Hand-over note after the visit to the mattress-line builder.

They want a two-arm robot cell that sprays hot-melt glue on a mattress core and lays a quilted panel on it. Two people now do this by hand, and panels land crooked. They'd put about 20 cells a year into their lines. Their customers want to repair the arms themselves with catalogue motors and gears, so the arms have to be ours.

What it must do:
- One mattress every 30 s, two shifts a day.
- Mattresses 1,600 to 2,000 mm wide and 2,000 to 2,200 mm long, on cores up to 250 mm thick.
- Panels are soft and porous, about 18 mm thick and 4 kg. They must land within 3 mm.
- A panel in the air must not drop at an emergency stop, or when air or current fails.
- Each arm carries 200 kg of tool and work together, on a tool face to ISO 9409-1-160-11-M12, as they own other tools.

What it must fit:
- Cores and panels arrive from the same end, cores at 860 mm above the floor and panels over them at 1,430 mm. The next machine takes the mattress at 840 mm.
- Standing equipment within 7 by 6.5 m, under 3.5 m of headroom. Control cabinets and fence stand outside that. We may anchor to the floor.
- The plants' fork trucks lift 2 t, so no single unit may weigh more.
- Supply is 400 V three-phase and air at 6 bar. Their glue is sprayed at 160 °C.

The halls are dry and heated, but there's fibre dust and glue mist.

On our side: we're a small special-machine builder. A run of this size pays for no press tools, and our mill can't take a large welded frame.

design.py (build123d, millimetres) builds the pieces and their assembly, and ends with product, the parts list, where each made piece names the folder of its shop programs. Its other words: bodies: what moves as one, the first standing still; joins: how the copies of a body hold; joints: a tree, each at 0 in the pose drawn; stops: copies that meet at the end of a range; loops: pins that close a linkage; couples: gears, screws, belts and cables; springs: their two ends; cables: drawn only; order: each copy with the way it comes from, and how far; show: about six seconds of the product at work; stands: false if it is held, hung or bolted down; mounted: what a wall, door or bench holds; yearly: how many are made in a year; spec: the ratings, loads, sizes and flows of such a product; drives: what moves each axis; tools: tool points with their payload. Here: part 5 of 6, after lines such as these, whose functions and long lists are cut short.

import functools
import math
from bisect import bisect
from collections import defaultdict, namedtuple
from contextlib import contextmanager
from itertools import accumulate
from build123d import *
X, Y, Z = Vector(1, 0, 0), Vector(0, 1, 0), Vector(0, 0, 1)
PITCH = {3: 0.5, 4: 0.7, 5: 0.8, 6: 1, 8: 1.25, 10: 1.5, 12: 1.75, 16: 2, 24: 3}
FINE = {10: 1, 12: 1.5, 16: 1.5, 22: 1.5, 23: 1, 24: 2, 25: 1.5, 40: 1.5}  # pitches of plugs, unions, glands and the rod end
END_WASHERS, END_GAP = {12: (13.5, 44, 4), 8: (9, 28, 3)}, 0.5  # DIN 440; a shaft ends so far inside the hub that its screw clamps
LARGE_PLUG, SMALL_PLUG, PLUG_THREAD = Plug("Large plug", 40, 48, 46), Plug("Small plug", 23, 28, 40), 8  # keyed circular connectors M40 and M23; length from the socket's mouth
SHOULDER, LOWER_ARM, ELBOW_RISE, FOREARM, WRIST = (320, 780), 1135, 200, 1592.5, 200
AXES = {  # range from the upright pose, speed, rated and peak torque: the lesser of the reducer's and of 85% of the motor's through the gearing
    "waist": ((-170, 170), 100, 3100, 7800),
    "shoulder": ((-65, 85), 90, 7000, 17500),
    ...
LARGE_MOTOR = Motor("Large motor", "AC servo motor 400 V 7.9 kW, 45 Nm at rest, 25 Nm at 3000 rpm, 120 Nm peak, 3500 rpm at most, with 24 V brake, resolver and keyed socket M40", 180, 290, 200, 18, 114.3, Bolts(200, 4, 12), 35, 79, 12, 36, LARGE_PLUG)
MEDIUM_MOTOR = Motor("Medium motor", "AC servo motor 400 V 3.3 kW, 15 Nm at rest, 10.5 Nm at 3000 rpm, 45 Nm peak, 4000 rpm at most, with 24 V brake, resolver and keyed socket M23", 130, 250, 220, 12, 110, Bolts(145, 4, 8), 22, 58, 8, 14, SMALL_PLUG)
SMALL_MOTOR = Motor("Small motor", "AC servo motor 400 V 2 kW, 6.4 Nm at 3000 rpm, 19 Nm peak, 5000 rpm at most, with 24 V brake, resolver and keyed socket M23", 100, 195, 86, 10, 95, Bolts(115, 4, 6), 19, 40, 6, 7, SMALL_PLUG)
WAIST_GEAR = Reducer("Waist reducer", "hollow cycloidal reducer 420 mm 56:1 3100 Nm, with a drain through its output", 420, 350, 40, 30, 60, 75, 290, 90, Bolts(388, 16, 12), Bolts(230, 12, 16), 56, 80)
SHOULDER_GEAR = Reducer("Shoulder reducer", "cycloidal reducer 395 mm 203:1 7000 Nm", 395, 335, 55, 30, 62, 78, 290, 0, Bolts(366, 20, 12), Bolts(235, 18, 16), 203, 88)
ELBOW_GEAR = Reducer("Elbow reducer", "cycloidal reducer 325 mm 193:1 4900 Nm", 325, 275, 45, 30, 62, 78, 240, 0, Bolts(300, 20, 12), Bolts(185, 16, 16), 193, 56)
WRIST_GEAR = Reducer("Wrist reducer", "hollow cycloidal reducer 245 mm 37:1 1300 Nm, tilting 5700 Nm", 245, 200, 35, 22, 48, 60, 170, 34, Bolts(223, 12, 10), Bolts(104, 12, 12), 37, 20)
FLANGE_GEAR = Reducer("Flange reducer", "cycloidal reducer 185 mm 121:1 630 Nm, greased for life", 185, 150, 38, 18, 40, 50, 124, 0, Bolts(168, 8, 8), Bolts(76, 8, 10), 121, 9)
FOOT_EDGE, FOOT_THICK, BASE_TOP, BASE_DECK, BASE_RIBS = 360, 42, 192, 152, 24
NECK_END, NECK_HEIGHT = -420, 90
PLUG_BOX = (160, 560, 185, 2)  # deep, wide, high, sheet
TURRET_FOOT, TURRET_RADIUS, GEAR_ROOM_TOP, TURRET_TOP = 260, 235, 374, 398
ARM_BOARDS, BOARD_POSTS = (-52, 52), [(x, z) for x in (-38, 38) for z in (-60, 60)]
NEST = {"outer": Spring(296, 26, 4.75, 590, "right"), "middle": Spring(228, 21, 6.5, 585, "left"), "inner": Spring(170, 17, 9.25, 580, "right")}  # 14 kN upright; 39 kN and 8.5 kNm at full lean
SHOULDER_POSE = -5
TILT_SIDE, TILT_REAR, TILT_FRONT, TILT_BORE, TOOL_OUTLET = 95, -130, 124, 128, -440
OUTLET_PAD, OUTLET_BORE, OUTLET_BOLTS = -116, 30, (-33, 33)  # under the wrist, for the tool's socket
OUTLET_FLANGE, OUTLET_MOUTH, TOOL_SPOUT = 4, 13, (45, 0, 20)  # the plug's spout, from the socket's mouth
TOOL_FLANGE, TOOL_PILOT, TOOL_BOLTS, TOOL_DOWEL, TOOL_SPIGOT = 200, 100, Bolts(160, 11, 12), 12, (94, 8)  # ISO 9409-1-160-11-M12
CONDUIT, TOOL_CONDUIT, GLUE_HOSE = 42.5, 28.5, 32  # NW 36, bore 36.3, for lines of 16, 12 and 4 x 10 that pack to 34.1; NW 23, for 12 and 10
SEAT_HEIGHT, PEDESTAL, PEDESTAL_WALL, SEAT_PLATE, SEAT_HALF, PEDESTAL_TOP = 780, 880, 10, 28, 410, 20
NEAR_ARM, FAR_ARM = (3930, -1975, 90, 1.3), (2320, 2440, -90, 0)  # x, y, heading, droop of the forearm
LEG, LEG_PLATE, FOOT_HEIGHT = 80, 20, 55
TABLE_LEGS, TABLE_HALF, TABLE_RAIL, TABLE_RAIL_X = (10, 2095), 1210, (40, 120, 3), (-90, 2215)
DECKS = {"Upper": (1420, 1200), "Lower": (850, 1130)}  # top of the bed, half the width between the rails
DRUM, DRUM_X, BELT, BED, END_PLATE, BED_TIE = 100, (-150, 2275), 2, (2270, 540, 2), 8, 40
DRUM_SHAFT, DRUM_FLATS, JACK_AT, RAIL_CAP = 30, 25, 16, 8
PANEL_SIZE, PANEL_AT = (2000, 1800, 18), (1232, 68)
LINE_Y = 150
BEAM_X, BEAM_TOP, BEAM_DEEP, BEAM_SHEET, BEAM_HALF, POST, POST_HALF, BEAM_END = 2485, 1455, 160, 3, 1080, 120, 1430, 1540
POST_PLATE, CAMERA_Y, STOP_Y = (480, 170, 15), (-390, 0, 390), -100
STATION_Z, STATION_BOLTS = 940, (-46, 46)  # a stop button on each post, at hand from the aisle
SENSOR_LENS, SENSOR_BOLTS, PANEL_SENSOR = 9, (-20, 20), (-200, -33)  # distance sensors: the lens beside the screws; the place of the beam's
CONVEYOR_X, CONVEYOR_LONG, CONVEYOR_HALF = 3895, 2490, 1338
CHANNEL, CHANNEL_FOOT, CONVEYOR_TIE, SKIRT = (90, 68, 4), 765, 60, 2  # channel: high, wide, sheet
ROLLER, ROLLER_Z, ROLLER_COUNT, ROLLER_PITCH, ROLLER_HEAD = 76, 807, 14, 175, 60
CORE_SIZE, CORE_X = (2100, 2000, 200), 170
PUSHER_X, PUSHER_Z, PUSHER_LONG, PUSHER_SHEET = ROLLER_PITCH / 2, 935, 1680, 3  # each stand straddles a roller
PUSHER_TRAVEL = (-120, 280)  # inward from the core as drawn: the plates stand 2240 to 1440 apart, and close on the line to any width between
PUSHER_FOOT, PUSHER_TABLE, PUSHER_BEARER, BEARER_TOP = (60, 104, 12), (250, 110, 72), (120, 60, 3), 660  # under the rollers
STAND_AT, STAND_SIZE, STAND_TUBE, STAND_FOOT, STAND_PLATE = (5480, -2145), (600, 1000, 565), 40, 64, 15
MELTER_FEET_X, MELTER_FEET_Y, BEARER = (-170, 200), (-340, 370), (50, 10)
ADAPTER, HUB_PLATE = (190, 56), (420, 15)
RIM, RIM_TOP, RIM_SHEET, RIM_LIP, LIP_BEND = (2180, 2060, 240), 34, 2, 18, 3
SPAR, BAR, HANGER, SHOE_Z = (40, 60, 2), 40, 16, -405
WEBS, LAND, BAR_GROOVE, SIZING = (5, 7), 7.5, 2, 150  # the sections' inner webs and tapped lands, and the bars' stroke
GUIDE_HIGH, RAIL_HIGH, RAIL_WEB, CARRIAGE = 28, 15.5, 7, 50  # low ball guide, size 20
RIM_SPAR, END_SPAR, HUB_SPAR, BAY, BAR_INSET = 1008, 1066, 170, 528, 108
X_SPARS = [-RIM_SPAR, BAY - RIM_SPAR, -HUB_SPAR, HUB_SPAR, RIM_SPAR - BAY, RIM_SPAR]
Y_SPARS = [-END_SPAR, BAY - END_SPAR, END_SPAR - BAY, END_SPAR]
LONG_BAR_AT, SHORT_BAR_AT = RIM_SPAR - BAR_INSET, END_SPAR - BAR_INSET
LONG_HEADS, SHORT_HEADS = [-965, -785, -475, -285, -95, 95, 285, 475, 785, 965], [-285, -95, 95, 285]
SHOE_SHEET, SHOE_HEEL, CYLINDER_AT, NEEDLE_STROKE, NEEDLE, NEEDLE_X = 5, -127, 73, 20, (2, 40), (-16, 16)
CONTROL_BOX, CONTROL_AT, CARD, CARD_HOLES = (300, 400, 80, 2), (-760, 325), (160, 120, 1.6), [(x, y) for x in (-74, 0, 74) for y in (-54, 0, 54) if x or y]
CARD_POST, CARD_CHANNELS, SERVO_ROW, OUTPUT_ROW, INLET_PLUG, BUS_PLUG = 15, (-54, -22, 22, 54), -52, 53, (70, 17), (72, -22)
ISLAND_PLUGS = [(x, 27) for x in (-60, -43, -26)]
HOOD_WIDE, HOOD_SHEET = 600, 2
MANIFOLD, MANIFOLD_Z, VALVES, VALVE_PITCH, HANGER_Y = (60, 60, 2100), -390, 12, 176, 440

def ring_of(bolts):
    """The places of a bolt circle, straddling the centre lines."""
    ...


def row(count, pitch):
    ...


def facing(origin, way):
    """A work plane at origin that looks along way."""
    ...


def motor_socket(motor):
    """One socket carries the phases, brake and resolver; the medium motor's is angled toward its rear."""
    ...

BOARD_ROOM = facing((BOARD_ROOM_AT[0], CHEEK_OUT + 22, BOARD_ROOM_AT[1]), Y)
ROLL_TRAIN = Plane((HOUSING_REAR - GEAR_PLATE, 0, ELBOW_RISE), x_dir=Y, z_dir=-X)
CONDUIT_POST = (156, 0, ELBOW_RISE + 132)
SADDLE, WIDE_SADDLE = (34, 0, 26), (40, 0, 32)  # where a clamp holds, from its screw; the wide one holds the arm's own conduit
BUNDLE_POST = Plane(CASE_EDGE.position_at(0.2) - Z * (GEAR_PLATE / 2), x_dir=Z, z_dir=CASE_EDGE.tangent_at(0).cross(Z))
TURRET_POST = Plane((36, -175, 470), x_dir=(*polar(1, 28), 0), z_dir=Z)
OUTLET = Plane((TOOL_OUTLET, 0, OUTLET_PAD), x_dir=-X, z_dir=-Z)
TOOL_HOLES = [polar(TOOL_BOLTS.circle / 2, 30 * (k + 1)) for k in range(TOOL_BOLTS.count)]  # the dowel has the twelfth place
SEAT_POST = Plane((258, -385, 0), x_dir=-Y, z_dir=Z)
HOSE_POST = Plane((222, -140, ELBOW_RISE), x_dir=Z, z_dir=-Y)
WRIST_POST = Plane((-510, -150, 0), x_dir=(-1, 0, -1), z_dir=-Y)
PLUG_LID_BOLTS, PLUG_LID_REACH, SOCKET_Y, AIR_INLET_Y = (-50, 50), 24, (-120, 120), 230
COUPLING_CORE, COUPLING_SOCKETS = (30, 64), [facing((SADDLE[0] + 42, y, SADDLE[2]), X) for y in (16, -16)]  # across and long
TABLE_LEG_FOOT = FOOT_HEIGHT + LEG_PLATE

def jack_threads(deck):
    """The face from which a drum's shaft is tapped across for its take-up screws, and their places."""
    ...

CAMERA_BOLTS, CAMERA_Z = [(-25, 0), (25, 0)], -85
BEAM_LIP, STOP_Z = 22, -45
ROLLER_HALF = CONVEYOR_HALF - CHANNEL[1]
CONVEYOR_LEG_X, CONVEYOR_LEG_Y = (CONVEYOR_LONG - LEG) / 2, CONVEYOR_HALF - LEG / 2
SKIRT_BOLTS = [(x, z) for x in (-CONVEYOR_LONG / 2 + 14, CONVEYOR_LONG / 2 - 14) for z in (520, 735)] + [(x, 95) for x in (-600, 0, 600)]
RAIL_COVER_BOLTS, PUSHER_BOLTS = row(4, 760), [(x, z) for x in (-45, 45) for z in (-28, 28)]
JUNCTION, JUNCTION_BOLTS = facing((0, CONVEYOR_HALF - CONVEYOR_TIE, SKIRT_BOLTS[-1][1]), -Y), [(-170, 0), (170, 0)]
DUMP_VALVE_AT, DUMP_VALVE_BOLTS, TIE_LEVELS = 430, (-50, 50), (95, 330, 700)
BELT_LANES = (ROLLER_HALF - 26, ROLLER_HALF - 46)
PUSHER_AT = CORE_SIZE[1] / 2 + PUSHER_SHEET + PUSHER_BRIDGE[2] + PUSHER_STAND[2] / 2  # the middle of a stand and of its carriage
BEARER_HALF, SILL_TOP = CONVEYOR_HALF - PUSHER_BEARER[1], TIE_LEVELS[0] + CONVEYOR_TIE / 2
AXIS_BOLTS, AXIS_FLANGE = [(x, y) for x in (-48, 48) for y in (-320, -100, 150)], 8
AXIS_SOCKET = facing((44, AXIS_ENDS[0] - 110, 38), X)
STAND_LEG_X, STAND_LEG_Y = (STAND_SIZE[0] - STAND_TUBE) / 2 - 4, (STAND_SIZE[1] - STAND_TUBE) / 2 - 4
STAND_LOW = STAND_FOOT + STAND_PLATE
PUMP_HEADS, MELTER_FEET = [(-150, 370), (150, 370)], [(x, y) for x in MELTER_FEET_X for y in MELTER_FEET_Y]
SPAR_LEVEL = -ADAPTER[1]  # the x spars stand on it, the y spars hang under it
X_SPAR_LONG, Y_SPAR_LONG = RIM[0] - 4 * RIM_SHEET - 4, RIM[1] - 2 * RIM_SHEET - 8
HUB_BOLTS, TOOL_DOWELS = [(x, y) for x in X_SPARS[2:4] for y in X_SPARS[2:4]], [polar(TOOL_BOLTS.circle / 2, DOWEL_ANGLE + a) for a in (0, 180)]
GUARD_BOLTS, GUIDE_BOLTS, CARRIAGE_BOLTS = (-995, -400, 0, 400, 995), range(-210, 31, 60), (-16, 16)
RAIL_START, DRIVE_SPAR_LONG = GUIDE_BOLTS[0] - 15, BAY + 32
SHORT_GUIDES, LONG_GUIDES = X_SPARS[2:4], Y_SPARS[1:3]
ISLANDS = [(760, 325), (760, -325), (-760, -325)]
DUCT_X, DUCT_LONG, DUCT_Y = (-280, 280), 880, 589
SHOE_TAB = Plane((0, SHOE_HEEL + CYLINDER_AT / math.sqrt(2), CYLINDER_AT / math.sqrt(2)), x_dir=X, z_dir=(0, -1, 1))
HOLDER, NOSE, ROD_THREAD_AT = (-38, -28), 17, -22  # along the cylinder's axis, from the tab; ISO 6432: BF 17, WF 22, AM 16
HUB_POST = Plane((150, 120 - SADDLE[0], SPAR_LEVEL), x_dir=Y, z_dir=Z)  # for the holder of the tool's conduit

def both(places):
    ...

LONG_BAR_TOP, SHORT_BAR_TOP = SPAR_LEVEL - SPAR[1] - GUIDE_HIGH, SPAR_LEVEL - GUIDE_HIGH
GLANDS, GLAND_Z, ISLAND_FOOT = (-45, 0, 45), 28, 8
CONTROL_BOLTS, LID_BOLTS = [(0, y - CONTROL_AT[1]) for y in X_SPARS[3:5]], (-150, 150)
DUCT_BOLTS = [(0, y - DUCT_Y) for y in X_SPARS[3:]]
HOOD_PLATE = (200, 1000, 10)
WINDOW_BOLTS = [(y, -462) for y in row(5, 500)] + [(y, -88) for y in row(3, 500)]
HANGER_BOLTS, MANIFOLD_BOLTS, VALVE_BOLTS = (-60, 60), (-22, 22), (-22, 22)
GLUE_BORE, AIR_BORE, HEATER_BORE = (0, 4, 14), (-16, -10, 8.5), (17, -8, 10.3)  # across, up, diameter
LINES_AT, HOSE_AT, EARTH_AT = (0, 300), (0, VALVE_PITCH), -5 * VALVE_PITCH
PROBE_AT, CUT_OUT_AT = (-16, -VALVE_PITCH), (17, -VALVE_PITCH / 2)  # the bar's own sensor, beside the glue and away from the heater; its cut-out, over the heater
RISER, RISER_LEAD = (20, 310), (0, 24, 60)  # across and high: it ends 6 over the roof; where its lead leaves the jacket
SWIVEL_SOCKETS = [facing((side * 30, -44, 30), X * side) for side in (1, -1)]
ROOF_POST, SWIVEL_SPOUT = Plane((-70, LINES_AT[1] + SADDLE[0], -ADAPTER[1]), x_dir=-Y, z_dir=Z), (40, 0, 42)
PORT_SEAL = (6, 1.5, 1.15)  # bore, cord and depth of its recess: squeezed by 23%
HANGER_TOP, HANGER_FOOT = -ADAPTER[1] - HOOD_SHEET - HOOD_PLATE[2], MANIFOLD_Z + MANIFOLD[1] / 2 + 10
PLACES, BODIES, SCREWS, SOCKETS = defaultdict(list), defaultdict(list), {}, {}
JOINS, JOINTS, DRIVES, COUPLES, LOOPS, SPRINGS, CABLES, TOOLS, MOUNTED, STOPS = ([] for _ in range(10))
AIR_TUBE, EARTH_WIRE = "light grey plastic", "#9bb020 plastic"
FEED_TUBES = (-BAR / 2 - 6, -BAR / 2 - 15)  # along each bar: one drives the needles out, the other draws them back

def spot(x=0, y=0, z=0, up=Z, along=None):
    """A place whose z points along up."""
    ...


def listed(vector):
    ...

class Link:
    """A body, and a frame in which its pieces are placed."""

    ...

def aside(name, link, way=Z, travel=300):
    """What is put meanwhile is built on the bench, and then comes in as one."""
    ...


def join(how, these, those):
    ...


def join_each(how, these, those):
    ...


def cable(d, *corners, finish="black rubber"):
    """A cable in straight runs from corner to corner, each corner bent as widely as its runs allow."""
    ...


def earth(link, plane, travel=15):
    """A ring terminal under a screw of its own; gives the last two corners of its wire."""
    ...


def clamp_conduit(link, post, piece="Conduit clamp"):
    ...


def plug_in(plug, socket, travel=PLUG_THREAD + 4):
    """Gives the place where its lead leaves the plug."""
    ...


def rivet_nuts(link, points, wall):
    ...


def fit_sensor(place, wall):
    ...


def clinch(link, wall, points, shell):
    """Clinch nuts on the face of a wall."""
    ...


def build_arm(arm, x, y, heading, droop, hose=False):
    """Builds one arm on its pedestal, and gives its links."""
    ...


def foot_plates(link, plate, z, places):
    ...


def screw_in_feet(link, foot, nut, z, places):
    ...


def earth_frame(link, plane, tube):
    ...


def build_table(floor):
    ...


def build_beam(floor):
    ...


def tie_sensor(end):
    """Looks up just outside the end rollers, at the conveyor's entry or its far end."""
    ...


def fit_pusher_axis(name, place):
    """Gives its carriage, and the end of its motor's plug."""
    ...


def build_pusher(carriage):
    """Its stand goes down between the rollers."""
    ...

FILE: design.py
def build_conveyor(floor):
    middle = floor.at(Pos(CONVEYOR_X, LINE_Y, 0))
    sides, posts = [middle.at(Rot(0, 0, a)) for a in (0, 180)], []
    tracks = [middle.at(Pos(PUSHER_X, 0, BEARER_TOP) * Rot(0, 0, a) * Pos(0, PUSHER_AT)) for a in (0, 180)]
    places = [(t * CONVEYOR_LEG_X, s * CONVEYOR_LEG_Y) for s in (1, -1) for t in (1, -1)]
    with aside("conveyor frame", floor):
        legs = middle.put("Conveyor leg", *(Pos(x, y, TABLE_LEG_FOOT) * Rot(0, 0, 180 * (x < 0)) for x, y in places))
        join_each("weld", foot_plates(middle, "Leg plate", FOOT_HEIGHT, places), legs)
        for k, t in enumerate((1, -1)):
            ties = middle.put("Conveyor tie", *(spot(t * CONVEYOR_LEG_X, LEG / 2 - CONVEYOR_LEG_Y, z, Y) for z in TIE_LEVELS), way=X * t, travel=80)
            join("weld", ties, legs[k::2])
            fit_sensor(middle.at(tie_sensor(t)), ties[-1:])
        join("weld", middle.put("End panel", spot(-CONVEYOR_LEG_X - CONVEYOR_TIE / 2, up=-X, along=-Y), way=-X, travel=20), ties)
        for k, side in enumerate(sides):
            sill = side.put("Conveyor sill", spot(CONVEYOR_LEG_X - LEG / 2, CONVEYOR_HALF - CONVEYOR_TIE / 2, SKIRT_BOLTS[-1][1], -X, Z), way=Y, travel=80)
            posts += side.put("Conveyor post", Pos(PUSHER_X * (1 - 2 * k), CONVEYOR_HALF - PUSHER_BEARER[1] / 2, SILL_TOP), travel=30)
            for x, z in SKIRT_BOLTS:
                leg = 2 * k + ((x < 0) != k)
                join("crimp", side.put("Rivet nut", spot(x, CONVEYOR_HALF, z, Y), way=Y, travel=15), sill if z < 100 else legs[leg:leg + 1])
            if not k:
                rivet_nuts(middle.at(JUNCTION), JUNCTION_BOLTS + [(DUMP_VALVE_AT + x, 0) for x in DUMP_VALVE_BOLTS], sill)
                lug = earth_frame(middle, Plane(JUNCTION.origin + X * 280, x_dir=-X, z_dir=-Y), sill)
            channel = side.put("Roller channel", Pos(0, ROLLER_HALF, CHANNEL_FOOT), travel=30)
            join("weld", sill + channel, legs[2 * k:2 * k + 2] + posts[-1:])
        bearer = middle.put("Pusher bearer", spot(PUSHER_X, BEARER_HALF, BEARER_TOP - PUSHER_BEARER[1] / 2, -Y), way=X, travel=140)
        join("weld", bearer, posts)
        for track in tracks:
            rivet_nuts(track, AXIS_BOLTS, bearer)
        screw_in_feet(middle, "Levelling foot", "Thin nut M16", FOOT_HEIGHT, places)
    pushers = [fit_pusher_axis(f"pusher {k + 1}", track) for k, track in enumerate(tracks)]
    box = middle.at(JUNCTION)
    box.put("Junction box", travel=30)
    box.screw("Cap screw", 5, 16, Plane.XY.offset(6), JUNCTION_BOLTS)
    cable(4, *box.run((150, 0, 40), (190, 0, 40)), *lug, finish=EARTH_WIRE)
    box.put("Dump valve", Pos(DUMP_VALVE_AT, 0), travel=30)
    box.screw("Cap screw", 5, 16, Plane((DUMP_VALVE_AT, 0, 6)), [(x, 0) for x in DUMP_VALVE_BOLTS])
    rollers, shells = [], []
    for k, x in enumerate(row(ROLLER_COUNT, ROLLER_PITCH)):
        shaft, kind = middle.at(spot(x, 0, ROLLER_Z, Y)), "Roller" if k else "Motor roller"
        rollers.append(shaft.carries(f"roller {k + 1}"))
        copies = middle.step(shaft.copy(f"{kind} shaft") + rollers[-1].copy(kind), Z, 110)
        shells.append(copies[1])
        if k:
            belt = middle.step(middle.copy("Roller belt", Pos(x - ROLLER_PITCH, BELT_LANES[k % 2], ROLLER_Z)), in_place="wound")  # stretched over the rollers' heads as they go in
            COUPLES.append({"follows": rollers[-1].body, "drive": rollers[-2].body, "between": shells[:-3:-1], "belt": belt[0]})
        else:
            DRIVES.append({"joint": rollers[0].body, "by": copies, "rated": 12, "peak": 24, "speed": 500})
    for side, (carriage, _) in zip(sides, pushers):
        side.screw("Cap screw", 10, 20, facing((0, ROLLER_HALF + CHANNEL[2], ROLLER_Z), Y), [(x, 0) for x in row(ROLLER_COUNT, ROLLER_PITCH)])
        skirt = side.at(spot(0, CONVEYOR_HALF, 0, Y, -X))
        skirt.put("Skirt", travel=20)
        skirt.screw("Button screw", 5, 12, Plane.XY.offset(SKIRT), SKIRT_BOLTS)
        rail = side.at(Pos(0, ROLLER_HALF, CHANNEL_FOOT))
        rail.put("Rail cover", way=Y, travel=30)
        rail.screw("Button screw", 4, 6, Plane.XY.offset(CHANNEL[0] + SKIRT), [(x, CHANNEL[1] - 12) for x in RAIL_COVER_BOLTS])
        build_pusher(carriage)
    middle.carries("core", Pos(CORE_X, 0, ROLLER_Z + ROLLER / 2), kind="slide", range=[0, 260], loose=True).put("Mattress core", travel=260)
    return [plug for _, plug in pushers]

def build_glue_stand(floor):
    middle = floor.at(Pos(*STAND_AT, 0))
    places = [(s * STAND_LEG_X, t * STAND_LEG_Y) for s, t in ((1, 1), (-1, 1), (-1, -1), (1, -1))]
    melter, under, long_rails = middle.at(Pos(0, 0, STAND_SIZE[2])), STAND_SIZE[2] - 2, []
    with aside("glue stand", floor):
        legs = middle.put("Stand leg", *(Pos(x, y, STAND_LOW) for x, y in places))
        join_each("weld", foot_plates(middle, "Stand plate", STAND_FOOT, places), legs)
        for k in range(4):
            side, (kind, half, out) = middle.at(Rot(0, 0, 90 * k)), (("short", STAND_LEG_X, STAND_LEG_Y), ("long", STAND_LEG_Y, STAND_LEG_X))[k % 2]
            rails = side.put(f"Stand {kind} rail", *(spot(STAND_TUBE / 2 - half, out, z, X) for z in (STAND_LOW + STAND_TUBE / 2, under - STAND_TUBE / 2)), way=Y, travel=50)
            long_rails += rails[1:] * (k % 2)
            join("weld", rails + side.put(f"Stand {kind} panel", spot(0, out + STAND_TUBE / 2 - 4, 0, Y, -X), way=Y, travel=20), [legs[k], legs[(k + 1) % 4]])
        join("weld", middle.put("Stand bearer", *(Pos(0, y, under) for y in MELTER_FEET_Y), travel=30), long_rails)
        join("weld", middle.put("Stand top", spot(z=STAND_SIZE[2], up=-Z), travel=60), legs)
        screw_in_feet(middle, "Small levelling foot", "Thin nut M12", STAND_FOOT, places)
        melter.step(melter.copy("Melter tank") + melter.copy("Melter cabinet") + melter.copy("Pump head", *(Pos(x, y, 280) for x, y in PUMP_HEADS)))
        middle.screw("Cap screw", 8, 25, facing((0, 0, under - BEARER[1]), -Z), [(x, -y) for x, y in MELTER_FEET])
    return melter


def build_head(bar, name, x, bar_top, hanger_piece):
    shoe = bar.at(Pos(x, 0, SHOE_Z))
    cylinder = shoe.at(SHOE_TAB)
    needles = cylinder.carries(name, axis=-Z, kind="slide", range=[0, NEEDLE_STROKE])
    with aside(name, bar, -Z, 30):
        join("weld", shoe.put("Shoe"), shoe.put(hanger_piece, Pos(0, 0, SHOE_SHEET), travel=20))
        copies = cylinder.step(cylinder.copy("Needle cylinder") + needles.copy("Needle piston"), travel=40)
        cylinder.put("Thin nut M16 fine", spot(z=-SHOE_SHEET, up=-Z), way=-Z, travel=36)
        needles.put("Thin nut M6", Pos(0, 0, HOLDER[1]), way=-Z, travel=14)
        holder = needles.put("Needle holder", way=-Z, travel=12)
        join("press", needles.put("Needle", *(Pos(at, 0, HOLDER[1] - 2) for at in NEEDLE_X), way=-Z, travel=60), holder)
    bar.screw("Cap screw", 8, 50, Plane.XY.offset(bar_top), [(x, 0)])
    DRIVES.append({"joint": name, "by": copies, "rated": 90, "peak": 100, "speed": 200})  # at 6 bar, on the rod's side
    cable(6, *cylinder.run((11, 0, 107), (70, 0, 107)), *shoe.run((86, -70, 24), (30, FEED_TUBES[0], 24), (30, FEED_TUBES[0], bar_top - BAR / 2 - SHOE_Z)), finish=AIR_TUBE)
    cable(6, *cylinder.run((11, 0, 11), (48, 0, 11)), *shoe.run((48, FEED_TUBES[1], 95), (48, FEED_TUBES[1], bar_top - BAR / 2 - SHOE_Z)), finish=AIR_TUBE)


def fit_adapter(tool):
    adapter = tool.put("Adapter", way=-Z, travel=30)
    join("press", tool.put("Dowel", *(Pos(x, y, -ADAPTER[1] - 12) for x, y in TOOL_DOWELS), way=-Z, travel=30), adapter)


def build_gripper(tool):
    halves, quarters = [tool.at(Rot(0, 0, a)) for a in (0, 180)], [tool.at(Rot(0, 0, a)) for a in (0, 90, 180, 270)]
    spar_top = SPAR_LEVEL + SPAR[1]
    fit_adapter(tool)
    with aside("gripper", tool, -Z, 120):
        tool.put("Hub plate", Pos(0, 0, SPAR_LEVEL))
        clamp_conduit(tool, HUB_POST, "Tool conduit clamp")
        for half in halves:
            half.put("Hub spar", spot(-X_SPAR_LONG / 2, X_SPARS[3], spar_top - SPAR[1] / 2, X), travel=20)
        tool.screw("Cap screw", 8, 75, Plane.XY.offset(spar_top), HUB_BOLTS)
        for half in halves:
            for piece, x in (("Guide spar", Y_SPARS[1]), ("End spar", Y_SPARS[0])):
                half.put(piece, spot(x, -Y_SPAR_LONG / 2, SPAR_LEVEL - SPAR[1] / 2, Y, -X), way=-Z, travel=20)
        for half in halves:
            for piece, y in (("Middle spar", X_SPARS[4]), ("Rim spar", X_SPARS[5])):
                half.put(piece, spot(-X_SPAR_LONG / 2, y, spar_top - SPAR[1] / 2, X), travel=20)
        for k, side in enumerate(quarters):
            outer, level, way = ((RIM_SPAR, SPAR_LEVEL - SPAR[1] / 2, -Z), (END_SPAR, spar_top - SPAR[1] / 2, Z))[k % 2]
            side.put("Drive spar", spot(0, outer - (BAY + DRIVE_SPAR_LONG) / 2, level, Y, -X), way=way, travel=20)
        crossings = [(x, y) for x in Y_SPARS for y in X_SPARS + [0]] + [(0, y) for y in both(X_SPARS[4:])]
        tool.screw("Cap screw", 8, 130, Plane.XY.offset(spar_top), crossings)
        tool.put("Lock nut M8", *(spot(x, y, SPAR_LEVEL - SPAR[1], -Z) for x, y in crossings), way=-Z, travel=15)
        for k, side in enumerate(quarters):
            kind, at, bar_top, guides, heads, hanger_piece = (("Long", LONG_BAR_AT, LONG_BAR_TOP, LONG_GUIDES, LONG_HEADS, "Short hanger"), ("Short", SHORT_BAR_AT, SHORT_BAR_TOP, SHORT_GUIDES, SHORT_HEADS, "Long hanger"))[k % 2]
            track = side.at(Pos(0, at, 0))
            bar = track.carries(f"bar {k + 1}", axis=-Y, kind="slide", range=[0, SIZING])
            for x in (0, *guides):
                fixed, moving = ("Guide rail", "Guide carriage") if x else ("Servo slide", "Servo carriage")
                place = Pos(x, 0, bar_top + GUIDE_HIGH)
                copies = track.step(track.copy(fixed, place) + bar.copy(moving, place), -Z, 20)
                track.at(place).screw("Cap screw", 5, 16, facing((0, 0, -RAIL_WEB), -Z), [(0, -y) for y in GUIDE_BOLTS])
                if not x:
                    DRIVES.append({"joint": bar.body, "by": copies, "rated": 250, "peak": 520, "speed": 120, "brake": True})
            bar.put(f"{kind} bar", spot(-heads[-1] - 30, 0, bar_top - BAR / 2, X), way=-Z, travel=20)
            bar.screw("Cap screw", 5, 45, facing((0, 0, bar_top - BAR + BAR_GROOVE), -Z), [(x + b, 0) for x in (0, *guides) for b in CARRIAGE_BOLTS])
            for n, x in enumerate(heads):
                build_head(bar, f"needles {k + 1}.{n + 1}", x, bar_top, hanger_piece)
            lay_bar_lines(tool, k, track, bar, bar_top, heads[-1])
        for half in halves:
            for x in DUCT_X:
                duct = half.at(Pos(x, DUCT_Y, spar_top))
                duct.put("Cable duct", travel=20)
                duct.screw("Button screw", 5, 10, Plane.XY.offset(2), DUCT_BOLTS)
        for k in (1, 3, 0, 2):
            kind, out, level = ("Long", RIM[1] / 2, spar_top - SPAR[1] / 2) if k % 2 == 0 else ("Short", RIM[0] / 2 - RIM_SHEET, SPAR_LEVEL - SPAR[1] / 2)
            guard = quarters[k].at(Pos(0, -out, 0))
            guard.put(f"{kind} guard", way=-Y, travel=50)
            guard.screw("Button screw", 5, 10, Plane.XZ, [(x, level) for x in GUARD_BOLTS])
        for x, y in ISLANDS:
            tool.put("Valve island", Pos(x, y, spar_top), travel=20)
            tool.screw("Cap screw", 5, 16, Plane((x, y, spar_top + ISLAND_FOOT)), CONTROL_BOLTS)
        long, wide, high, thick = CONTROL_BOX
        box = tool.at(Pos(*CONTROL_AT, spar_top))
        with aside("control box", box, travel=20):
            shell = box.put("Control box")
            for s in (1, -1):
                clinch(box, facing((s * (long / 2 - thick), 0, high - 11), X * -s), [(y, 0) for y in LID_BOLTS], shell)
            box.put("Cable gland", *(spot(long / 2, y, GLAND_Z, X) for y in GLANDS), way=X, travel=15)
            box.put("Gland nut", *(spot(long / 2 - thick, y, GLAND_Z, -X) for y in GLANDS), way=-X, travel=15)
            box.put("Card post", *(Pos(x, y, thick) for x, y in CARD_HOLES), travel=20)
            box.screw("Cap screw", 3, 8, facing((0, 0, 0), -Z), CARD_HOLES)
            box.put("Gripper board", Pos(0, 0, thick + CARD_POST), travel=70)
            box.screw("Cap screw", 3, 8, Plane.XY.offset(thick + CARD_POST + CARD[2]), CARD_HOLES)
        box.screw("Button screw", 5, 10, Plane.XY.offset(thick), CONTROL_BOLTS)
        box.put("Control lid", spot(z=high + 4, up=-Z), travel=30)
        for s in (1, -1):
            box.screw("Button screw", 4, 8, facing((s * (long / 2 + thick), 0, high - 11), X * s), [(y, 0) for y in LID_BOLTS])
    tool.screw("Cap screw", TOOL_BOLTS.d, 90, facing((0, 0, SPAR_LEVEL - HUB_PLATE[1]), -Z), TOOL_HOLES, travel=480)


MANIFOLD_TOP = MANIFOLD_Z + MANIFOLD[1] / 2
SWIVEL = spot(*HOSE_AT, MANIFOLD_TOP + RISER[1], along=-X)


def build_hood(tool):
    fit_adapter(tool)
    with aside("hood", tool, -Z, 60):
        roof = tool.put("Hood roof")
        for s in (1, -1):
            side = tool.at(spot(s * (HOOD_WIDE - HOOD_SHEET) / 2, up=X * s, along=Y * s))
            join("weld", side.put("Hood side", travel=20), roof)
        for s in (1, -1):
            side = tool.at(spot(s * (HOOD_WIDE - HOOD_SHEET) / 2, up=X * s, along=Y * s))
            side.step(side.copy("Hood window", Pos(0, 0, -HOOD_SHEET / 2 - 2)), path=side.moves(Z * -60, Y * -600))
            side.screw("Button screw", 4, 12, Plane.XY.offset(HOOD_SHEET / 2), WINDOW_BOLTS)
            side.put("Flange nut M4", *(spot(y, z, -HOOD_SHEET / 2 - 4, -Z) for y, z in WINDOW_BOLTS), way=-Z, travel=10)
        join("snap", tool.put("Grommet", *(Pos(*at, -ADAPTER[1]) for at in (LINES_AT, HOSE_AT)), travel=15), roof)
        tool.put("Hood plate", Pos(0, 0, HANGER_TOP + HOOD_PLATE[2]), way=-Z, travel=480)
        clamp_conduit(tool, ROOF_POST, "Tool conduit clamp")
    tool.screw("Cap screw", TOOL_BOLTS.d, 90, facing((0, 0, HANGER_TOP), -Z), TOOL_HOLES, travel=570)
    hangers = [tool.at(Rot(0, 0, a) * Pos(0, HANGER_Y, 0)) for a in (0, 180)]
    bar = tool.at(spot(z=MANIFOLD_Z, up=-Y))
    with aside("spray bar", tool, -Z, 480):
        bar.put("Manifold")
        bar.put("Heater", Pos(*HEATER_BORE[:2], MANIFOLD[2] / 2), travel=MANIFOLD[2])
        for s, air in ((1, "Air union"), (-1, "Air plug")):
            bar.put("Glue plug", spot(*GLUE_BORE[:2], s * MANIFOLD[2] / 2, Z * s), way=Z * s, travel=20)
            bar.put(air, spot(*AIR_BORE[:2], s * MANIFOLD[2] / 2, Z * s), way=Z * s, travel=20)
        riser, under = tool.at(Pos(*HOSE_AT, MANIFOLD_TOP)), MANIFOLD_TOP - MANIFOLD[1]
        riser.step(riser.copy("Glue riser") + riser.copy("Riser jacket"), travel=20)
        for piece, at in (("Temperature sensor", PROBE_AT), ("Thermal cut-out", CUT_OUT_AT)):
            tool.put(piece, Pos(*at, MANIFOLD_TOP), travel=30)
        lug = earth(tool, Plane((-22, EARTH_AT, MANIFOLD_TOP)))
        tool.put("Port seal", *(Pos(x, y, under - PORT_SEAL[2] / 2) for y in row(VALVES, VALVE_PITCH) for x in (GLUE_BORE[0], AIR_BORE[0])), way=-Z, travel=10)
        tool.put("Spray valve", *(Pos(0, y, under) for y in row(VALVES, VALVE_PITCH)), way=-Z, travel=20)
        tool.screw("Cap screw", 5, 20, facing((0, 0, under - 10), -Z), [(0, y + b) for y in row(VALVES, VALVE_PITCH) for b in VALVE_BOLTS])
        for hanger_at in hangers:
            hanger_at.put("Heat break", Pos(0, -25, HANGER_FOOT - 10), travel=20)
            hanger_at.put("Manifold hanger", travel=20)
            hanger_at.screw("Cap screw", 6, 25, Plane.XY.offset(HANGER_FOOT + 4), [(x, -25) for x in MANIFOLD_BOLTS])
    for hanger_at in hangers:
        hanger_at.screw("Cap screw", 8, 12, facing((0, 0, HANGER_TOP - 4), -Z), [(x, -25) for x in HANGER_BOLTS], travel=500)
    swivel = tool.at(SWIVEL)
    swivel.step(swivel.copy("Hose swivel") + swivel.copy("Swivel jacket"), travel=16)
    return lug


# ======================================================================== Cables and hoses
# A bundle or conduit is drawn as one cable, and its lines begin where they leave it; tees and push-in fittings are left off
BUNDLE, FEED_BUNDLE, SLEEVE, SLEEVE_Y, SLEEVE_Z = 26, 32, 90, -1420, 705
LARGE_LEAD, SMALL_LEAD, HEATER_LEAD = 16, 10, 7
CONDUIT_START = TURRET_TOP + 8  # at the mouth of the waist's tube
BRANCH = Vector(CONDUIT_POST[0] + WIDE_SADDLE[0], 365, 110)  # where the conduit ends, beside the elbow's motors
WRIST_BRANCH, UNDER_SPARS, OVER_SPARS, OVER_HUB = -620, -196, 34, SPAR_LEVEL + SADDLE[2]

# Each tool's lines cross axes 5 and 6 in a corrugated conduit, which lies in a free loop between its plug under the wrist and a holder on the tool;
# the glue hose has such a loop at every axis. With both axes at their ends, a turn round the wrist takes 1.95 m of the conduit's 2.2, and 2.3 m of the hose's 2.45;
# the hose needs 1.65 of 1.9 m at the waist, 1.05 of 1.35 at the shoulder, 1.1 of 1.2 at the elbow and 1.2 of 1.3 along the forearm. Corners of the loops:
GRIPPER_LOOP = [(-940, 0, -149), (-940, 640, -90), (-120, 640, -100), (-120, 400, -230)]
HOOD_LOOP = [(-860, 0, -149), (-860, -820, -300), (-300, -820, -310), (-300, -340, -230)]
WAIST_HOSE = [(100, -419, 26), (100, -640, 0), (80, -620, -400), (-200, -620, -400)], [(-200, -620, 388), (-200, -372, 388)]
SHOULDER_HOSE = [(330, -372, 388), (400, -470, 780)], [(10, -440, 230), (10, -272, 420)]
ELBOW_HOSE = [(10, -272, 700), (200, -440, 980)], [(40, -440, 290), (40, -166, 234)]
ROLL_HOSE = [(420, -166, 234), (470, -560, -20)], [(-800, -560, -130), (-670, -176, 112)]
WRIST_HOSE = [(-393, -176, -165), (260, -340, -170), (260, -880, -330), (-176, -880, -340), (-176, -320, -208)]


def into(plug, reach):
    """The last two corners of a lead that ends in a plug."""
    return plug.run((0, 0, reach), (0, 0, 0))


def up_the_waist(arm, start, level, lane, x, y):
    """From a socket, through the base's neck and into the hollow first axis."""
    socket_x = NECK_END - PLUG_BOX[0] / 2
    return arm.base.run((socket_x, start, 18), (socket_x, start, level), (socket_x, lane, level), (-300, lane, level), (x, y, level), (x, y, BASE_TOP + 10), (x, y, 260))


def up_the_lower_arm(x):
    return (x + 10, -170, 50), (x, -140, 330), (x, -158, 560), (x, -200, 790), (x - 10, -236, 990)


def lay_harness(arm):
    _, turret, lower, upper, wrist, _, _, plugs = arm
    signals, power = SOCKET_Y
    cable(LARGE_LEAD, *up_the_waist(arm, power - 2, 68, 22, -8, 21), turret.via(-8, 21, 500), *into(plugs["waist"], 49))
    cable(LARGE_LEAD, *up_the_waist(arm, power - 28, 116, -10, 12, 6), *turret.run((12, 6, 545), (28, 170, 630)), *into(plugs["shoulder"], 70))
    measuring, braking = (turret.at(BOARD_ROOM).at(spot(at, 0, 0, -Z)) for at in ARM_BOARDS)
    for board, k in ((measuring, 0), (braking, 1)):
        level, header = 445 + 12 * k, lambda at: board.run((at, 61, 95), (at, 61, 28))
        cable(8, *up_the_waist(arm, signals + 20 * k, 62, -12 + 12 * k, 8 + 10 * k, 33), *turret.run((8 + 10 * k, 33, level), (80, 90, level)), *header(-10))
        cable(8, *turret.run((0, -22, 400), (0, -22, level - 20), (80, 80, level - 20)), *header(10))  # on to the motors' resolvers or brakes
    cable(FEED_BUNDLE, *up_the_waist(arm, power + 26, 110, -36, 0, -22), turret.via(0, -22, CONDUIT_START))
    cable(10, *up_the_waist(arm, AIR_INLET_Y, 90, 20, -24, -18)[:-1], arm.base.via(-24, -18, 240), turret.via(-8, -22, CONDUIT_START), finish=AIR_TUBE)
    (side, _, high), saddle = WIDE_SADDLE, turret.at(TURRET_POST)
    over = CONDUIT_POST[2] + high
    cable(CONDUIT, *turret.run((0, -22, CONDUIT_START), (0, -22, TURRET_POST.origin.Z + high)), saddle.via(side, -160, high), turret.via(255, -350, 690),
          *lower.run(*up_the_lower_arm(-16)), *upper.run((16, -350, 130), (80, -300, 345), (BRANCH.X, -150, over), (BRANCH.X, BRANCH.Y, over), BRANCH))
    cable(LARGE_LEAD, *upper.run(BRANCH, BRANCH - Z * 50), *into(plugs["elbow"], 70))
    cable(SMALL_LEAD, *upper.run(BRANCH, BRANCH - Z * 60, (255, 315, 50)), *into(plugs["roll"], 96))
    cable(BUNDLE, *upper.run(BRANCH, BRANCH - Z * 90), *through_saddle(upper.at(ROLL_TRAIN), BUNDLE_POST, 170, 20, -20, -105),
          *upper.run((-300, 30, 60), (-300, 0, ELBOW_RISE), (-215, 0, ELBOW_RISE), (0, 0, ELBOW_RISE)), wrist.via(WRIST_BRANCH, 0, 0))
    cable(SMALL_LEAD, *wrist.run((WRIST_BRANCH, 6, 0), (-530, 6, 0), (-398, 20, -62), (-398, 156, -62)), *into(plugs["bend"], 34))
    cable(SMALL_LEAD, *wrist.run((WRIST_BRANCH, 0, 8), (-520, 10, 30), (-420, 85, 45), (-330, 165, 30)), *into(plugs["turn"], 61))


def through_saddle(link, post, *ends):
    """Corners in line with a holder's saddle, so far along it."""
    return link.at(post).run(*((SADDLE[0], end, SADDLE[2]) for end in ends))


def lay_tool_conduit(arm, loop, post, end):
    """Plugs the tool in; gives the place where its conduit ends, just behind its holder."""
    plug, mouth = arm.wrist.at(OUTLET.offset(OUTLET_MOUTH)), through_saddle(arm.tool, post, -40, end)
    plug.step(plug.copy("Tool plug"), path=plug.moves(Z * (PLUG_THREAD + 2), Y * 215, Z * -400))
    cable(BUNDLE - 4, *arm.wrist.run((WRIST_BRANCH, 0, -6), (TOOL_OUTLET, 0, -6), (TOOL_OUTLET, 0, OUTLET_PAD + 20)))
    cable(TOOL_CONDUIT, plug.via(TOOL_SPOUT[0] - 24, 0, TOOL_SPOUT[2]), *arm.wrist.run(*loop[:2]), *((arm.tool.body, arm.wrist.point(p)) for p in loop[2:]), *mouth)
    return arm.tool.at(post).at(Pos(SADDLE[0], end, SADDLE[2]))


def out_of_the_box(tool, gland, shift, *plugs):
    """The first two corners of a cable in a gland; inside the box its leads fan out to plugs on the board."""
    box, y, mouth = tool.at(Pos(*CONTROL_AT, SPAR_LEVEL + SPAR[1])), GLANDS[gland] + shift, CONTROL_BOX[0] / 2 - 14
    for plug in plugs:
        cable(3, *box.run((*plug, CARD_POST + 11), (*plug, 62), (mouth - 40, y, 62), (mouth - 16, y, GLAND_Z), (mouth, y, GLAND_Z)))
    return box.run((mouth, y, GLAND_Z), (CONTROL_BOX[0] + 12 * shift, y, GLAND_Z))


def lay_bar_lines(tool, k, track, bar, bar_top, last_head):
    """Two air lines from a valve island along one bar, and the lead of its servo."""
    level, (x, y) = bar_top - BAR / 2, ISLANDS[(0, 2, 1, 0)[k]]
    port, drop = x - math.copysign(55, x), x - math.copysign(110, x)
    for n, feed in enumerate(FEED_TUBES):
        lane, tee, low = y - 50 + 25 * k + 11 * n, 55 + 12 * n, UNDER_SPARS - 40 - 10 * n
        cable(8, *bar.run((30 - last_head, feed, level), (48 + last_head, feed, level)), finish=AIR_TUBE)
        cable(8, *tool.run((port, lane, 20), (drop, lane, 20), (drop, lane, low)), track.via(tee, -260, low), *bar.run((tee, -110, level), (tee, feed, level)), finish=AIR_TUBE)
    tail, high = RAIL_START - 150, bar_top - 8
    start = out_of_the_box(tool, 0, 3 * k - 4.5, (CARD_CHANNELS[k] - 8, SERVO_ROW), (CARD_CHANNELS[k] + 6, SERVO_ROW), (CARD_CHANNELS[k], OUTPUT_ROW))
    cable(5, *start, [start[1][0], listed(Vector(start[1][1]) + Z * (UNDER_SPARS - 36))], *track.run((0, tail - 19, UNDER_SPARS - 4), (0, tail - 19, high), (0, tail, high)))


def lay_gripper_lines(arm):
    tool, lane = arm.tool, HUB_POST.origin.Y + SADDLE[0]
    mouth = lay_tool_conduit(arm, GRIPPER_LOOP, HUB_POST, 25)
    supply = [(-330, lane + 5, OVER_HUB), (-400, lane + 5, OVER_SPARS), (-400, CONTROL_AT[1], OVER_SPARS)]
    cable(12, mouth.via(5, 0, 0), *tool.run(*supply), *out_of_the_box(tool, 1, 0, INLET_PLUG, BUS_PLUG)[::-1])
    for k, (x, y) in enumerate(ISLANDS):
        port, outer, start, side = x - math.copysign(55, x), x - math.copysign(150, x), -440 + 12 * k, -lane - 8 * k
        across = [(start, 110, OVER_SPARS), (start, side, OVER_HUB), (outer - 80, side, OVER_HUB), (outer, side, OVER_SPARS)] if x > 0 else [(start, y + 160, OVER_SPARS)]
        cable(6, *out_of_the_box(tool, 2, 4 * k - 4, ISLAND_PLUGS[k]), *tool.run(*across, (outer, y + 100, 20), (port, y + 100, 20)))
    (x, y), ends = ISLANDS[0], 130
    round_the_adapter = [(-130, lane - 7, OVER_HUB), (-130, 12 - lane, OVER_HUB), (x - 260, 12 - lane, OVER_HUB), (x - 180, 12 - lane, OVER_SPARS)]
    cable(10, mouth.via(-7, 0, 0), *tool.run(*round_the_adapter, (x - 180, y + 75, 20), (x - 55, y + 75, 20)), finish=AIR_TUBE)
    cable(10, *tool.run((x, y - ends, 22), (x, ends - y, 22)), finish=AIR_TUBE)
    cable(10, *tool.run((x - 55, -y - 100, 20), (x - 120, -y - 100, 20), (x - 220, -y - 100, OVER_SPARS), (220 - x, -y - 100, OVER_SPARS), (120 - x, -y - 100, 20), (55 - x, -y - 100, 20)), finish=AIR_TUBE)


def lay_glue_hose(arm, melter):
    """Heated, bore 8, and all outside the arm: one length to the coupling on the arm housing, and one to the swivel on the hood.
    At each fitting the hose's own lead, with the cores of all heaters and sensors further on, plugs into the jacket with slack for its turning."""
    base, turret, lower, upper, wrist, _, tool, _ = arm
    outlet, x = melter.point(80, 420, SLEEVE_Z - STAND_SIZE[2]), NEAR_ARM[0]
    sleeve = FLOOR.run(outlet, (outlet[0], outlet[1] + 20, SLEEVE_Z), (outlet[0], SLEEVE_Y, SLEEVE_Z))
    cable(SLEEVE, *sleeve, FLOOR.via(x + 700, SLEEVE_Y, SLEEVE_Z))
    cable(GLUE_HOSE, *sleeve, FLOOR.via(x + 419, SLEEVE_Y, SLEEVE_Z + 40), *through_saddle(base, SEAT_POST, 60), *base.run(*WAIST_HOSE[0]), *turret.run(*WAIST_HOSE[1], *SHOULDER_HOSE[0]),
          *lower.run(*SHOULDER_HOSE[1], *ELBOW_HOSE[0]), *upper.run(*ELBOW_HOSE[1]), *through_saddle(upper, HOSE_POST, 44))
    cable(GLUE_HOSE, *through_saddle(upper, HOSE_POST, -44), *upper.run(*ROLL_HOSE[0]), *wrist.run(*ROLL_HOSE[1]), *through_saddle(wrist, WRIST_POST, -24), *wrist.run(*WRIST_HOSE[:2]), *((tool.body, wrist.point(p)) for p in WRIST_HOSE[2:]), tool.at(SWIVEL).via(*SWIVEL_SPOUT))
    post, swivel, (x, y) = upper.at(HOSE_POST), tool.at(SWIVEL), LINES_AT
    for mouth, side in zip(COUPLING_SOCKETS, (1, -1)):
        cable(HEATER_LEAD, *post.run((SADDLE[0], side * 85, SADDLE[2]), (mouth.origin.X + 72, side * 85, SADDLE[2])), *into(plug_in(SMALL_PLUG, post.at(mouth)), 32))
    hose_plug, riser_plug = (plug_in(SMALL_PLUG, swivel.at(mouth), 220) for mouth in SWIVEL_SOCKETS)
    cable(HEATER_LEAD, swivel.via(200, 0, SWIVEL_SPOUT[2]), *into(hose_plug, 60))
    riser = tool.at(Pos(*HOSE_AT, MANIFOLD_TOP) * Pos(RISER_LEAD))
    cable(HEATER_LEAD, *riser.run((0, 0, 0), (0, 50, 0)), *tool.run((x + 10, y, -200), (x + 10, y, -20), (110, y, -20)), *into(riser_plug, 40))


def lay_spray_lines(arm, lug):
    tool, end, (x, y) = arm.tool, -MANIFOLD[2] / 2, LINES_AT
    mouth = lay_tool_conduit(arm, HOOD_LOOP, ROOF_POST, 25)
    down = lambda lane, near=0: [mouth.via(-lane, 0, -near), *tool.run((x - near, y + lane, OVER_HUB - near), (x - near, y + lane, -200))]
    for side, (across, up, _), inlet, finish in ((-1, AIR_BORE, end - 30, AIR_TUBE), (1, HEATER_BORE, end - 8, "black rubber")):
        level = MANIFOLD_Z + up
        cable(8, *down(side * 7), *tool.run((side * 110, y - 100, -330), (side * 110, end - 75, -330), (across, end - 75, level), (across, inlet, level)), finish=finish)
    cable(4, *down(0), *tool.run((100, y - 100, -330), (100, EARTH_AT, -330)), *lug, finish=EARTH_WIRE)
    for lane, (across, along) in ((-3, PROBE_AT), (3, CUT_OUT_AT)):
        cable(4, *down(lane, 8), *tool.run((lane - 45, y - 60, -290), (lane - 45, along + 60, -290), (across, along, -290), (across, along, MANIFOLD_TOP + 20)))
    pilots = MANIFOLD_Z - MANIFOLD[1] / 2 - 42
    cable(6, *tool.run((110, end + 40, -330), (110, end - 20, -330), (69, end - 20, pilots), (69, -end - 60, pilots)))


def lay_floor_lines(lug, melter, pusher_plugs):
    conveyor = FLOOR.at(Pos(CONVEYOR_X, LINE_Y, 0))
    into_box = lambda k: conveyor.at(JUNCTION).run((-700, 20 * k, 30 + 10 * k), (-150, 20 * k, 30 + 10 * k))
    for k, (top, half) in enumerate(DECKS.values()):
        lane = half + 22
        cable(10, *FLOOR.run((DRUM_X[1], lane, top - DRUM / 2 - 15), (DRUM_X[1], lane, 6), (CONVEYOR_X - 1000, lane, 6)), *into_box(k))
    x, y, _ = lug[0][1]
    cable(4, *lug[::-1], *FLOOR.run((x, y, 2), (x + 100, y - 40, 2), (CONVEYOR_X - 1000, y - 40, 2)), *into_box(4), finish=EARTH_WIRE)
    lead, x = melter.run((230, 420, 60), (230, 560, 60), (230, 560, 7 - STAND_SIZE[2]), (230, 1500, 7 - STAND_SIZE[2])), CONVEYOR_LONG / 2 - 300
    cable(11, *lead, *conveyor.run((x, -600, 7), (x, ROLLER_HALF, 7)), *conveyor.at(JUNCTION).run((600, 80, 70), (150, 80, 70)))
    x, y = row(ROLLER_COUNT, ROLLER_PITCH)[0], ROLLER_HALF - 4
    cable(6, *conveyor.run((x, y, ROLLER_Z - 10), (x, y, 200)), *into_box(2))
    beam, low, down = FLOOR.at(Pos(BEAM_X, LINE_Y, 0)), BEAM_TOP - 145, POST_HALF - POST / 2 - 12
    cable(12, *beam.run((0, CAMERA_Y[0] + 70, low), (0, down, low), (0, down, 160), (0, down - 250, 8), (500, down - 250, 8)), *into_box(3))
    for y in CAMERA_Y:
        cable(6, *beam.run((0, y, BEAM_TOP + CAMERA_Z - 35), (0, y, low), (0, y + 70, low)))
    cable(6, *beam.run((-15, STOP_Y, BEAM_TOP + STOP_Z), (15, STOP_Y, BEAM_TOP + STOP_Z), (15, STOP_Y, low), (0, STOP_Y + 60, low)))
    y, z = PANEL_SENSOR[0], BEAM_TOP + PANEL_SENSOR[1]
    cable(5, *beam.run((-82, y, z - 10), (-82, y, low - 40), (0, y, low - 40), (0, y + 70, low)))
    cable(6, *beam.run((90, -POST_HALF, STATION_Z + 36), (90, -POST_HALF, STATION_Z + 75), (90, -down, STATION_Z + 75), (0, -down, STATION_Z + 75), (0, -down, low), (0, CAMERA_Y[0] + 70, low)))
    cable(6, *beam.run((90, POST_HALF, STATION_Z + 36), (90, POST_HALF, STATION_Z + 75), (90, down, STATION_Z + 75), (0, down, STATION_Z + 75), (0, down, STATION_Z)))
    junction = conveyor.at(JUNCTION)
    for end in (1, -1):
        lead = conveyor.at(tie_sensor(end)).run((4, 13, 18), (4, 60, 18), (-60 * end, 60, 18), (-60 * end, ROLLER_HALF - 140, -10))
        cable(5, *lead, *junction.run((end * 700, 130, 90), (end * 150, 130, 90)))
    cable(12, *junction.run((DUMP_VALVE_AT - 36, 10, 56), (220, 10, 70), (150, 10, 70)), finish=AIR_TUBE)
    cable(5, *junction.run((DUMP_VALVE_AT - 31, 0, 100), (150, 0, 100)))
    for side, plug in zip((1, -1), pusher_plugs):
        x, y = PUSHER_X + side * 130, CONVEYOR_HALF - 130
        cable(SMALL_LEAD, *conveyor.run((side * 60, y, TIE_LEVELS[0] + 175), (side * 60, y, 400), (x, side * (PUSHER_AT + AXIS_SOCKET.origin.Y), 400)), *into(plug, 46))


FLOOR = Link("frame")
BODIES[FLOOR.body] = []
PUSHER_PLUGS = build_conveyor(FLOOR)
TABLE_EARTH = build_table(FLOOR)
build_beam(FLOOR)
MELTER = build_glue_stand(FLOOR)
SPRAY_ARM, LAYING_ARM = build_arm("near", *NEAR_ARM, hose=True), build_arm("far", *FAR_ARM)
MANIFOLD_EARTH = build_hood(SPRAY_ARM.tool)
build_gripper(LAYING_ARM.tool)
lay_harness(SPRAY_ARM)
lay_harness(LAYING_ARM)
lay_glue_hose(SPRAY_ARM, MELTER)
lay_spray_lines(SPRAY_ARM, MANIFOLD_EARTH)
lay_gripper_lines(LAYING_ARM)
lay_floor_lines(TABLE_EARTH, MELTER, PUSHER_PLUGS)


# ======================================================================== One working cycle
def reach(arm, place, x, y, z, roll=0, follow=0):
    """The moves that put an arm's flange level at x, y, z; follow is the share of the waist's turn that the tool takes."""
    x0, y0, heading, droop = place
    waist = math.degrees(math.atan2(y - y0, x - x0)) - heading
    out, up = math.hypot(x - x0, y - y0) - SHOULDER[0], z + WRIST - SEAT_HEIGHT - SHOULDER[1]
    span, forearm = math.hypot(out, up), math.hypot(FOREARM, ELBOW_RISE)
    lean = math.atan2(out, up) - math.acos((LOWER_ARM**2 + span**2 - forearm**2) / (2 * LOWER_ARM * span))
    pitch = math.degrees(math.atan2(ELBOW_RISE, FOREARM) - math.atan2(up - LOWER_ARM * math.cos(lean), out - LOWER_ARM * math.sin(lean)))
    shoulder = math.degrees(lean) - SHOULDER_POSE
    angles = (waist, shoulder, pitch - droop - shoulder, roll, droop - pitch, waist * (1 - follow))
    return {f"{arm} {axis}": round(angle, 1) for axis, angle in zip(AXES, angles)}


def every(kind, value):
    return {joint["name"]: value for joint in JOINTS if joint["name"] in {d["joint"] for d in DRIVES} and joint["name"].startswith(kind)}


spray, lay = functools.partial(reach, "near", NEAR_ARM), functools.partial(reach, "far", FAR_ARM)
CORE_AT, CORE_TOP = (CONVEYOR_X + CORE_X, LINE_Y), ROLLER_Z + ROLLER / 2 + CORE_SIZE[2]
PICK_Z, LAY_Z, SPRAY_Z, CARRY_Z = DECKS["Upper"][0] + BELT + PANEL_SIZE[2] - SHOE_Z + 4, CORE_TOP + PANEL_SIZE[2] - SHOE_Z, CORE_TOP + 740, 2300
SHOW = [
    {"move": every("pusher", PUSHER_TRAVEL[0]), "seconds": 0.6},
    {"move": lay(*PANEL_AT, CARRY_Z) | spray(CORE_AT[0] - 750, LINE_Y, SPRAY_Z, roll=-10) | every("bar", 60) | every("pusher", 0), "seconds": 1.3},
    {"move": lay(*PANEL_AT, PICK_Z) | spray(CORE_AT[0], LINE_Y, SPRAY_Z), "seconds": 0.8},
    {"move": every("needles", NEEDLE_STROKE) | spray(CORE_AT[0] + 750, LINE_Y, SPRAY_Z, roll=10), "seconds": 0.7},
    {"move": lay(*PANEL_AT, CARRY_Z, roll=6) | spray(5700, -1500, 2500, follow=1) | every("bar", 40), "seconds": 1.1},
    {"move": lay(CORE_AT[0] - 380, LINE_Y + 100, CARRY_Z - 300), "seconds": 1.1},
    {"move": lay(*CORE_AT, LAY_Z + 150), "seconds": 0.6},
    {"move": lay(*CORE_AT, LAY_Z), "seconds": 0.3},
    {"move": every("needles", 0), "seconds": 0.3},
    {"move": lay(CORE_AT[0] - 380, LINE_Y + 100, CARRY_Z - 300) | every("bar", 0), "seconds": 0.7},
]


# ======================================================================== Pieces: what they are made of, or sold as
WHITE, GREY, BLACK = "#f1f1f0 paint", "#b9babc paint", "black plastic"
IRON, CAST_ALUMINIUM, STEEL, SHEET_STEEL, SHAFT_STEEL, GEAR_STEEL = "ductile iron", "aluminium A356", "mild steel S235", "steel DC01", "steel C45", "case-hardening steel 16MnCr5"
ALUMINIUM, SHEET_ALUMINIUM, PROFILE = "aluminium 6061-T6", "aluminium 5052-H32", "aluminium 6063-T6"

MADE = {
    (IRON, WHITE): ["Base", "Turret", "Lower arm", "Arm housing", "Forearm", "Extension", "Tilt housing", "Balancer barrel"],
    (CAST_ALUMINIUM, WHITE): ["Wrist housing", "Roll cover", "Bend cover", "Cable cover"],
    (ALUMINIUM, WHITE): ["Roll plate", "Bend plate", "Adapter"],
    (GEAR_STEEL, "steel"): ["Waist pinion", "Waist wheel", "Pinion", "Idler", "Wheel"],
    (SHAFT_STEEL, "steel"): ["Idler pin", "Idler spacer", "Tilt trunnion", "Piston", "Crank pin", "Spring seat", "Shaft spacer"],
    ("alloy steel 42CrMo4", "steel"): ["Stop pin"],
    ("hardened shaft steel", "steel"): ["Piston rod"],
    (SHAFT_STEEL, WHITE): ["Tool flange", "Trunnion pin", "Balancer plug", "Rod guide"],
    ("spring steel", "steel"): [f"Balancer {name} spring" for name in NEST],
    (STEEL, WHITE): ["Balancer cap", "Fork pocket", "Board cover", "End floor plate", "Long floor plate", "Frame end tube", "Frame long tube", "Frame spacer", "Pedestal wall", "Seat plate", "Gusset",
                     "Pedestal top", "Frame cap", "Pocket lug", "Pocket boss", "Stop block", "Button guard", "Conveyor post", "Pusher bearer", "Stand bearer",
                     "Earth boss", "Leg plate", "Table leg", "Table rail", "Rail cap", "End plate", "Upper tie", "Lower tie", "Post", "Post plate", "Beam", "Beam side", "Beam cheek", "Beam cap",
                     "Conveyor leg", "Conveyor tie", "Conveyor sill", "Roller channel", "Pusher stand", "Pusher foot", "Stand leg", "Stand plate", "Stand long rail", "Stand short rail"],
    (SHEET_STEEL, WHITE): ["Plug box", "Plug back", "Plug lid", "Hatch cover", "Battery lid", "Bed strip", "Rail cover", "Skirt", "End panel", "Stand long panel", "Stand short panel", "Stand top"],
    ("stainless steel 304", "stainless steel"): ["Pusher plate", "Pusher bridge", "Manifold hanger"],
    (ALUMINIUM, "aluminium"): ["Hub plate", "Hood plate", "Needle holder", "Short hanger", "Long hanger"],
    (PROFILE, "#5c5d60 anodised aluminium"): ["Hub spar", "Middle spar", "Rim spar", "Guide spar", "End spar", "Drive spar", "Long bar", "Short bar"],
    (PROFILE, "#c9a06e anodised aluminium"): ["Manifold"],
    (SHEET_ALUMINIUM, "aluminium"): ["Shoe"],
    (SHEET_ALUMINIUM, GREY): ["Long guard", "Short guard"],
    (SHEET_ALUMINIUM, "#dedede paint"): ["Hood roof", "Hood side"],
    (SHEET_ALUMINIUM, "#55565a paint"): ["Control box", "Control lid"],
    ("PC", "#b98a4e clear"): ["Hood window"],
    ("phenolic laminate", "brown plastic"): ["Heat break"],
    ("FR4", "green"): ["Gripper board"],
}


def female(d, plane, points, depth, pitch=None):
    ends = lambda x, y: {"from": listed(plane.from_local_coords((x, y, 0))), "to": listed(plane.from_local_coords((x, y, -depth)))}
    return [{"male": False, "d": d, "pitch": pitch or PITCH[d], **ends(x, y)} for x, y in points]


def male(d, start, end, pitch=None):
    return [{"male": True, "d": d, "pitch": pitch or PITCH[d], "from": list(start), "to": list(end)}]


def socket_threads(plug, *mouths):
    return [t for mouth in mouths for t in male(plug.thread, listed(mouth.origin), listed(mouth.offset(-PLUG_THREAD - 1).origin), FINE[plug.thread])]


def plug_threads(plug):
    return female(plug.thread, facing((0, 0, -PLUG_THREAD), -Z), [(0, 0)], PLUG_THREAD, FINE[plug.thread])


def sold(name, grams, finish="steel", material="steel", **words):
    return {"bought": name, "grams": round(grams), "finish": finish, "material": material, **words}


def motor_parts(motor):
    shares = {"case": (0.3, WHITE), "rotor": (0.2, "steel"), "stator": (0.392, "copper"), "brake": (0.1, "blackened steel"), "resolver": (0.008, BLACK)}
    parts = {f"{motor.name} {part}": sold(motor.sold_as, 1000 * motor.kg * share, finish) for part, (share, finish) in shares.items()}
    parts[f"{motor.name} case"]["threads"] = socket_threads(motor.plug, motor_socket(motor))
    parts[f"{motor.name} rotor"]["threads"] = female(motor.end_screw, Plane.XY.offset(motor.reach - END_GAP), [(0, 0)], 2 * motor.end_screw + 6)
    return parts


def reducer_parts(reducer, *inputs):
    shares = {"case": (0.38, WHITE), "carrier": (0.56, "#8d8f92 paint"), "bearing": (0.014, "steel"), "seal": (0.002, "black rubber"), "O-ring": (0.0005, "black rubber")}
    parts = {f"{reducer.name} {part}": sold(reducer.sold_as, 1000 * reducer.kg * share, finish, "rubber NBR" if "rubber" in finish else "steel") for part, (share, finish) in shares.items()}
    parts[f"{reducer.name} carrier"]["threads"] = female(reducer.hub_bolts.d, Plane.XY.offset(reducer.length), ring_of(reducer.hub_bolts), 2 * reducer.hub_bolts.d + 6)
    if reducer is FLANGE_GEAR:
        parts[f"{reducer.name} case"]["threads"] = female(SMALL_MOTOR.bolts.d, facing((0, 0, -reducer.back), -Z), ring_of(SMALL_MOTOR.bolts), 14)
    return parts | {name: sold(reducer.sold_as, grams) for name, grams in inputs}


def shaft_threads(half, d):
    return [t for s in (1, -1) for t in female(d, facing((0, 0, s * half), Z * s), [(0, 0)], 2 * d)]


def fine(d, length):
    return male(d, (0, 0, 0), (0, 0, -length), FINE[d])


def deck_parts(deck):
    half, motor, tail = DECKS[deck][1], f"drum motor 400 V 370 W with encoder, thermal switch and guide groove, 100 x {2 * DECKS[deck][1]}", f"tail drum with bearings and guide groove, 100 x {2 * DECKS[deck][1]}"
    threads = shaft_threads(half + TABLE_RAIL[0] + END_PLATE - 1, 12) + female(10, *jack_threads(deck), DRUM_SHAFT)
    return {f"{deck} drum motor shaft": sold(motor, 19000, threads=threads), f"{deck} drum motor": sold(motor, 17000), f"{deck} tail drum shaft": sold(tail, 13000, threads=threads),
            f"{deck} tail drum": sold(tail, 16000), f"{deck} belt": sold(f"PVC conveyor belt 2 x {2 * half - 12} with guide K10", 28000, "#4a4a4c rubber", "rubber")}


UNDERSIDE, SERVO_SLIDE, GUIDE = facing((0, 0, 0), -Z), "ball screw slide with DC servo motor 24 V 40 W, encoder, home switch and brake, 150 stroke", "linear guide 20, rail and carriage"
CARRIAGE_THREADS = female(5, facing((0, 0, -GUIDE_HIGH), -Z), [(x, 0) for x in CARRIAGE_BOLTS], 9)
NEEDLE_CYLINDER, MELTER_UNIT = "air cylinder ISO 6432 16 x 20, non-rotating, double-acting", "hot-melt unit 400 V 9 kW, 30 litres, two gear pumps, with thermostat and cut-out for the tank and five outside zones"
PUSHER = "ball screw slide with twin ball guides and servo motor 48 V 200 W, absolute encoder, 400 stroke, 600 N, 250 Nm on its carriage"
HEATED = "for hot melt, bore 8, 200 C, with heater 230 V {} W, Pt100 and thermal cut-out, in an insulating jacket"
COUPLING, SWIVEL_ELBOW, RISER_PIPE = "swivel coupling with foot " + HEATED.format(60), "swivel elbow M16 x 1.5 " + HEATED.format(60), "pipe M16 x 1.5, 310 long, " + HEATED.format(100)
BOUGHT = {
    **motor_parts(LARGE_MOTOR), **motor_parts(MEDIUM_MOTOR), **motor_parts(SMALL_MOTOR),
    **reducer_parts(WAIST_GEAR, ("Waist input shaft", 4000), ("Waist centre tube", 1900)),
    **reducer_parts(SHOULDER_GEAR, ("Shoulder input gear", 950)),
    **reducer_parts(ELBOW_GEAR, ("Elbow input gear", 1700)),
    **reducer_parts(WRIST_GEAR, ("Roll input shaft", 7000), ("Roll centre tube", 1500), ("Bend input shaft", 1300)),
    **reducer_parts(FLANGE_GEAR, ("Flange input gear", 230)),
    **deck_parts("Upper"), **deck_parts("Lower"),
    **{f"Idler bearing {ring} ring": {"bought": "BEARING 6005"} for ring in ("inner", "outer")},
    **{f"Shaft bearing {ring} ring": sold("ball bearing 61913 C3, 65 x 90 x 13", grams) for ring, grams in (("inner", 80), ("outer", 140))},
    **{f"Tilt bearing {ring} ring": sold("ball bearing 61826 C3, 130 x 165 x 18", grams) for ring, grams in (("inner", 315), ("outer", 605))},
    "Waist seal": sold("lip seal DIN 3760 100 x 120 x 12", 60, "black rubber", "rubber NBR"),
    "Roll seal": sold("lip seal DIN 3760 40 x 52 x 7", 10, "black rubber", "rubber NBR"),
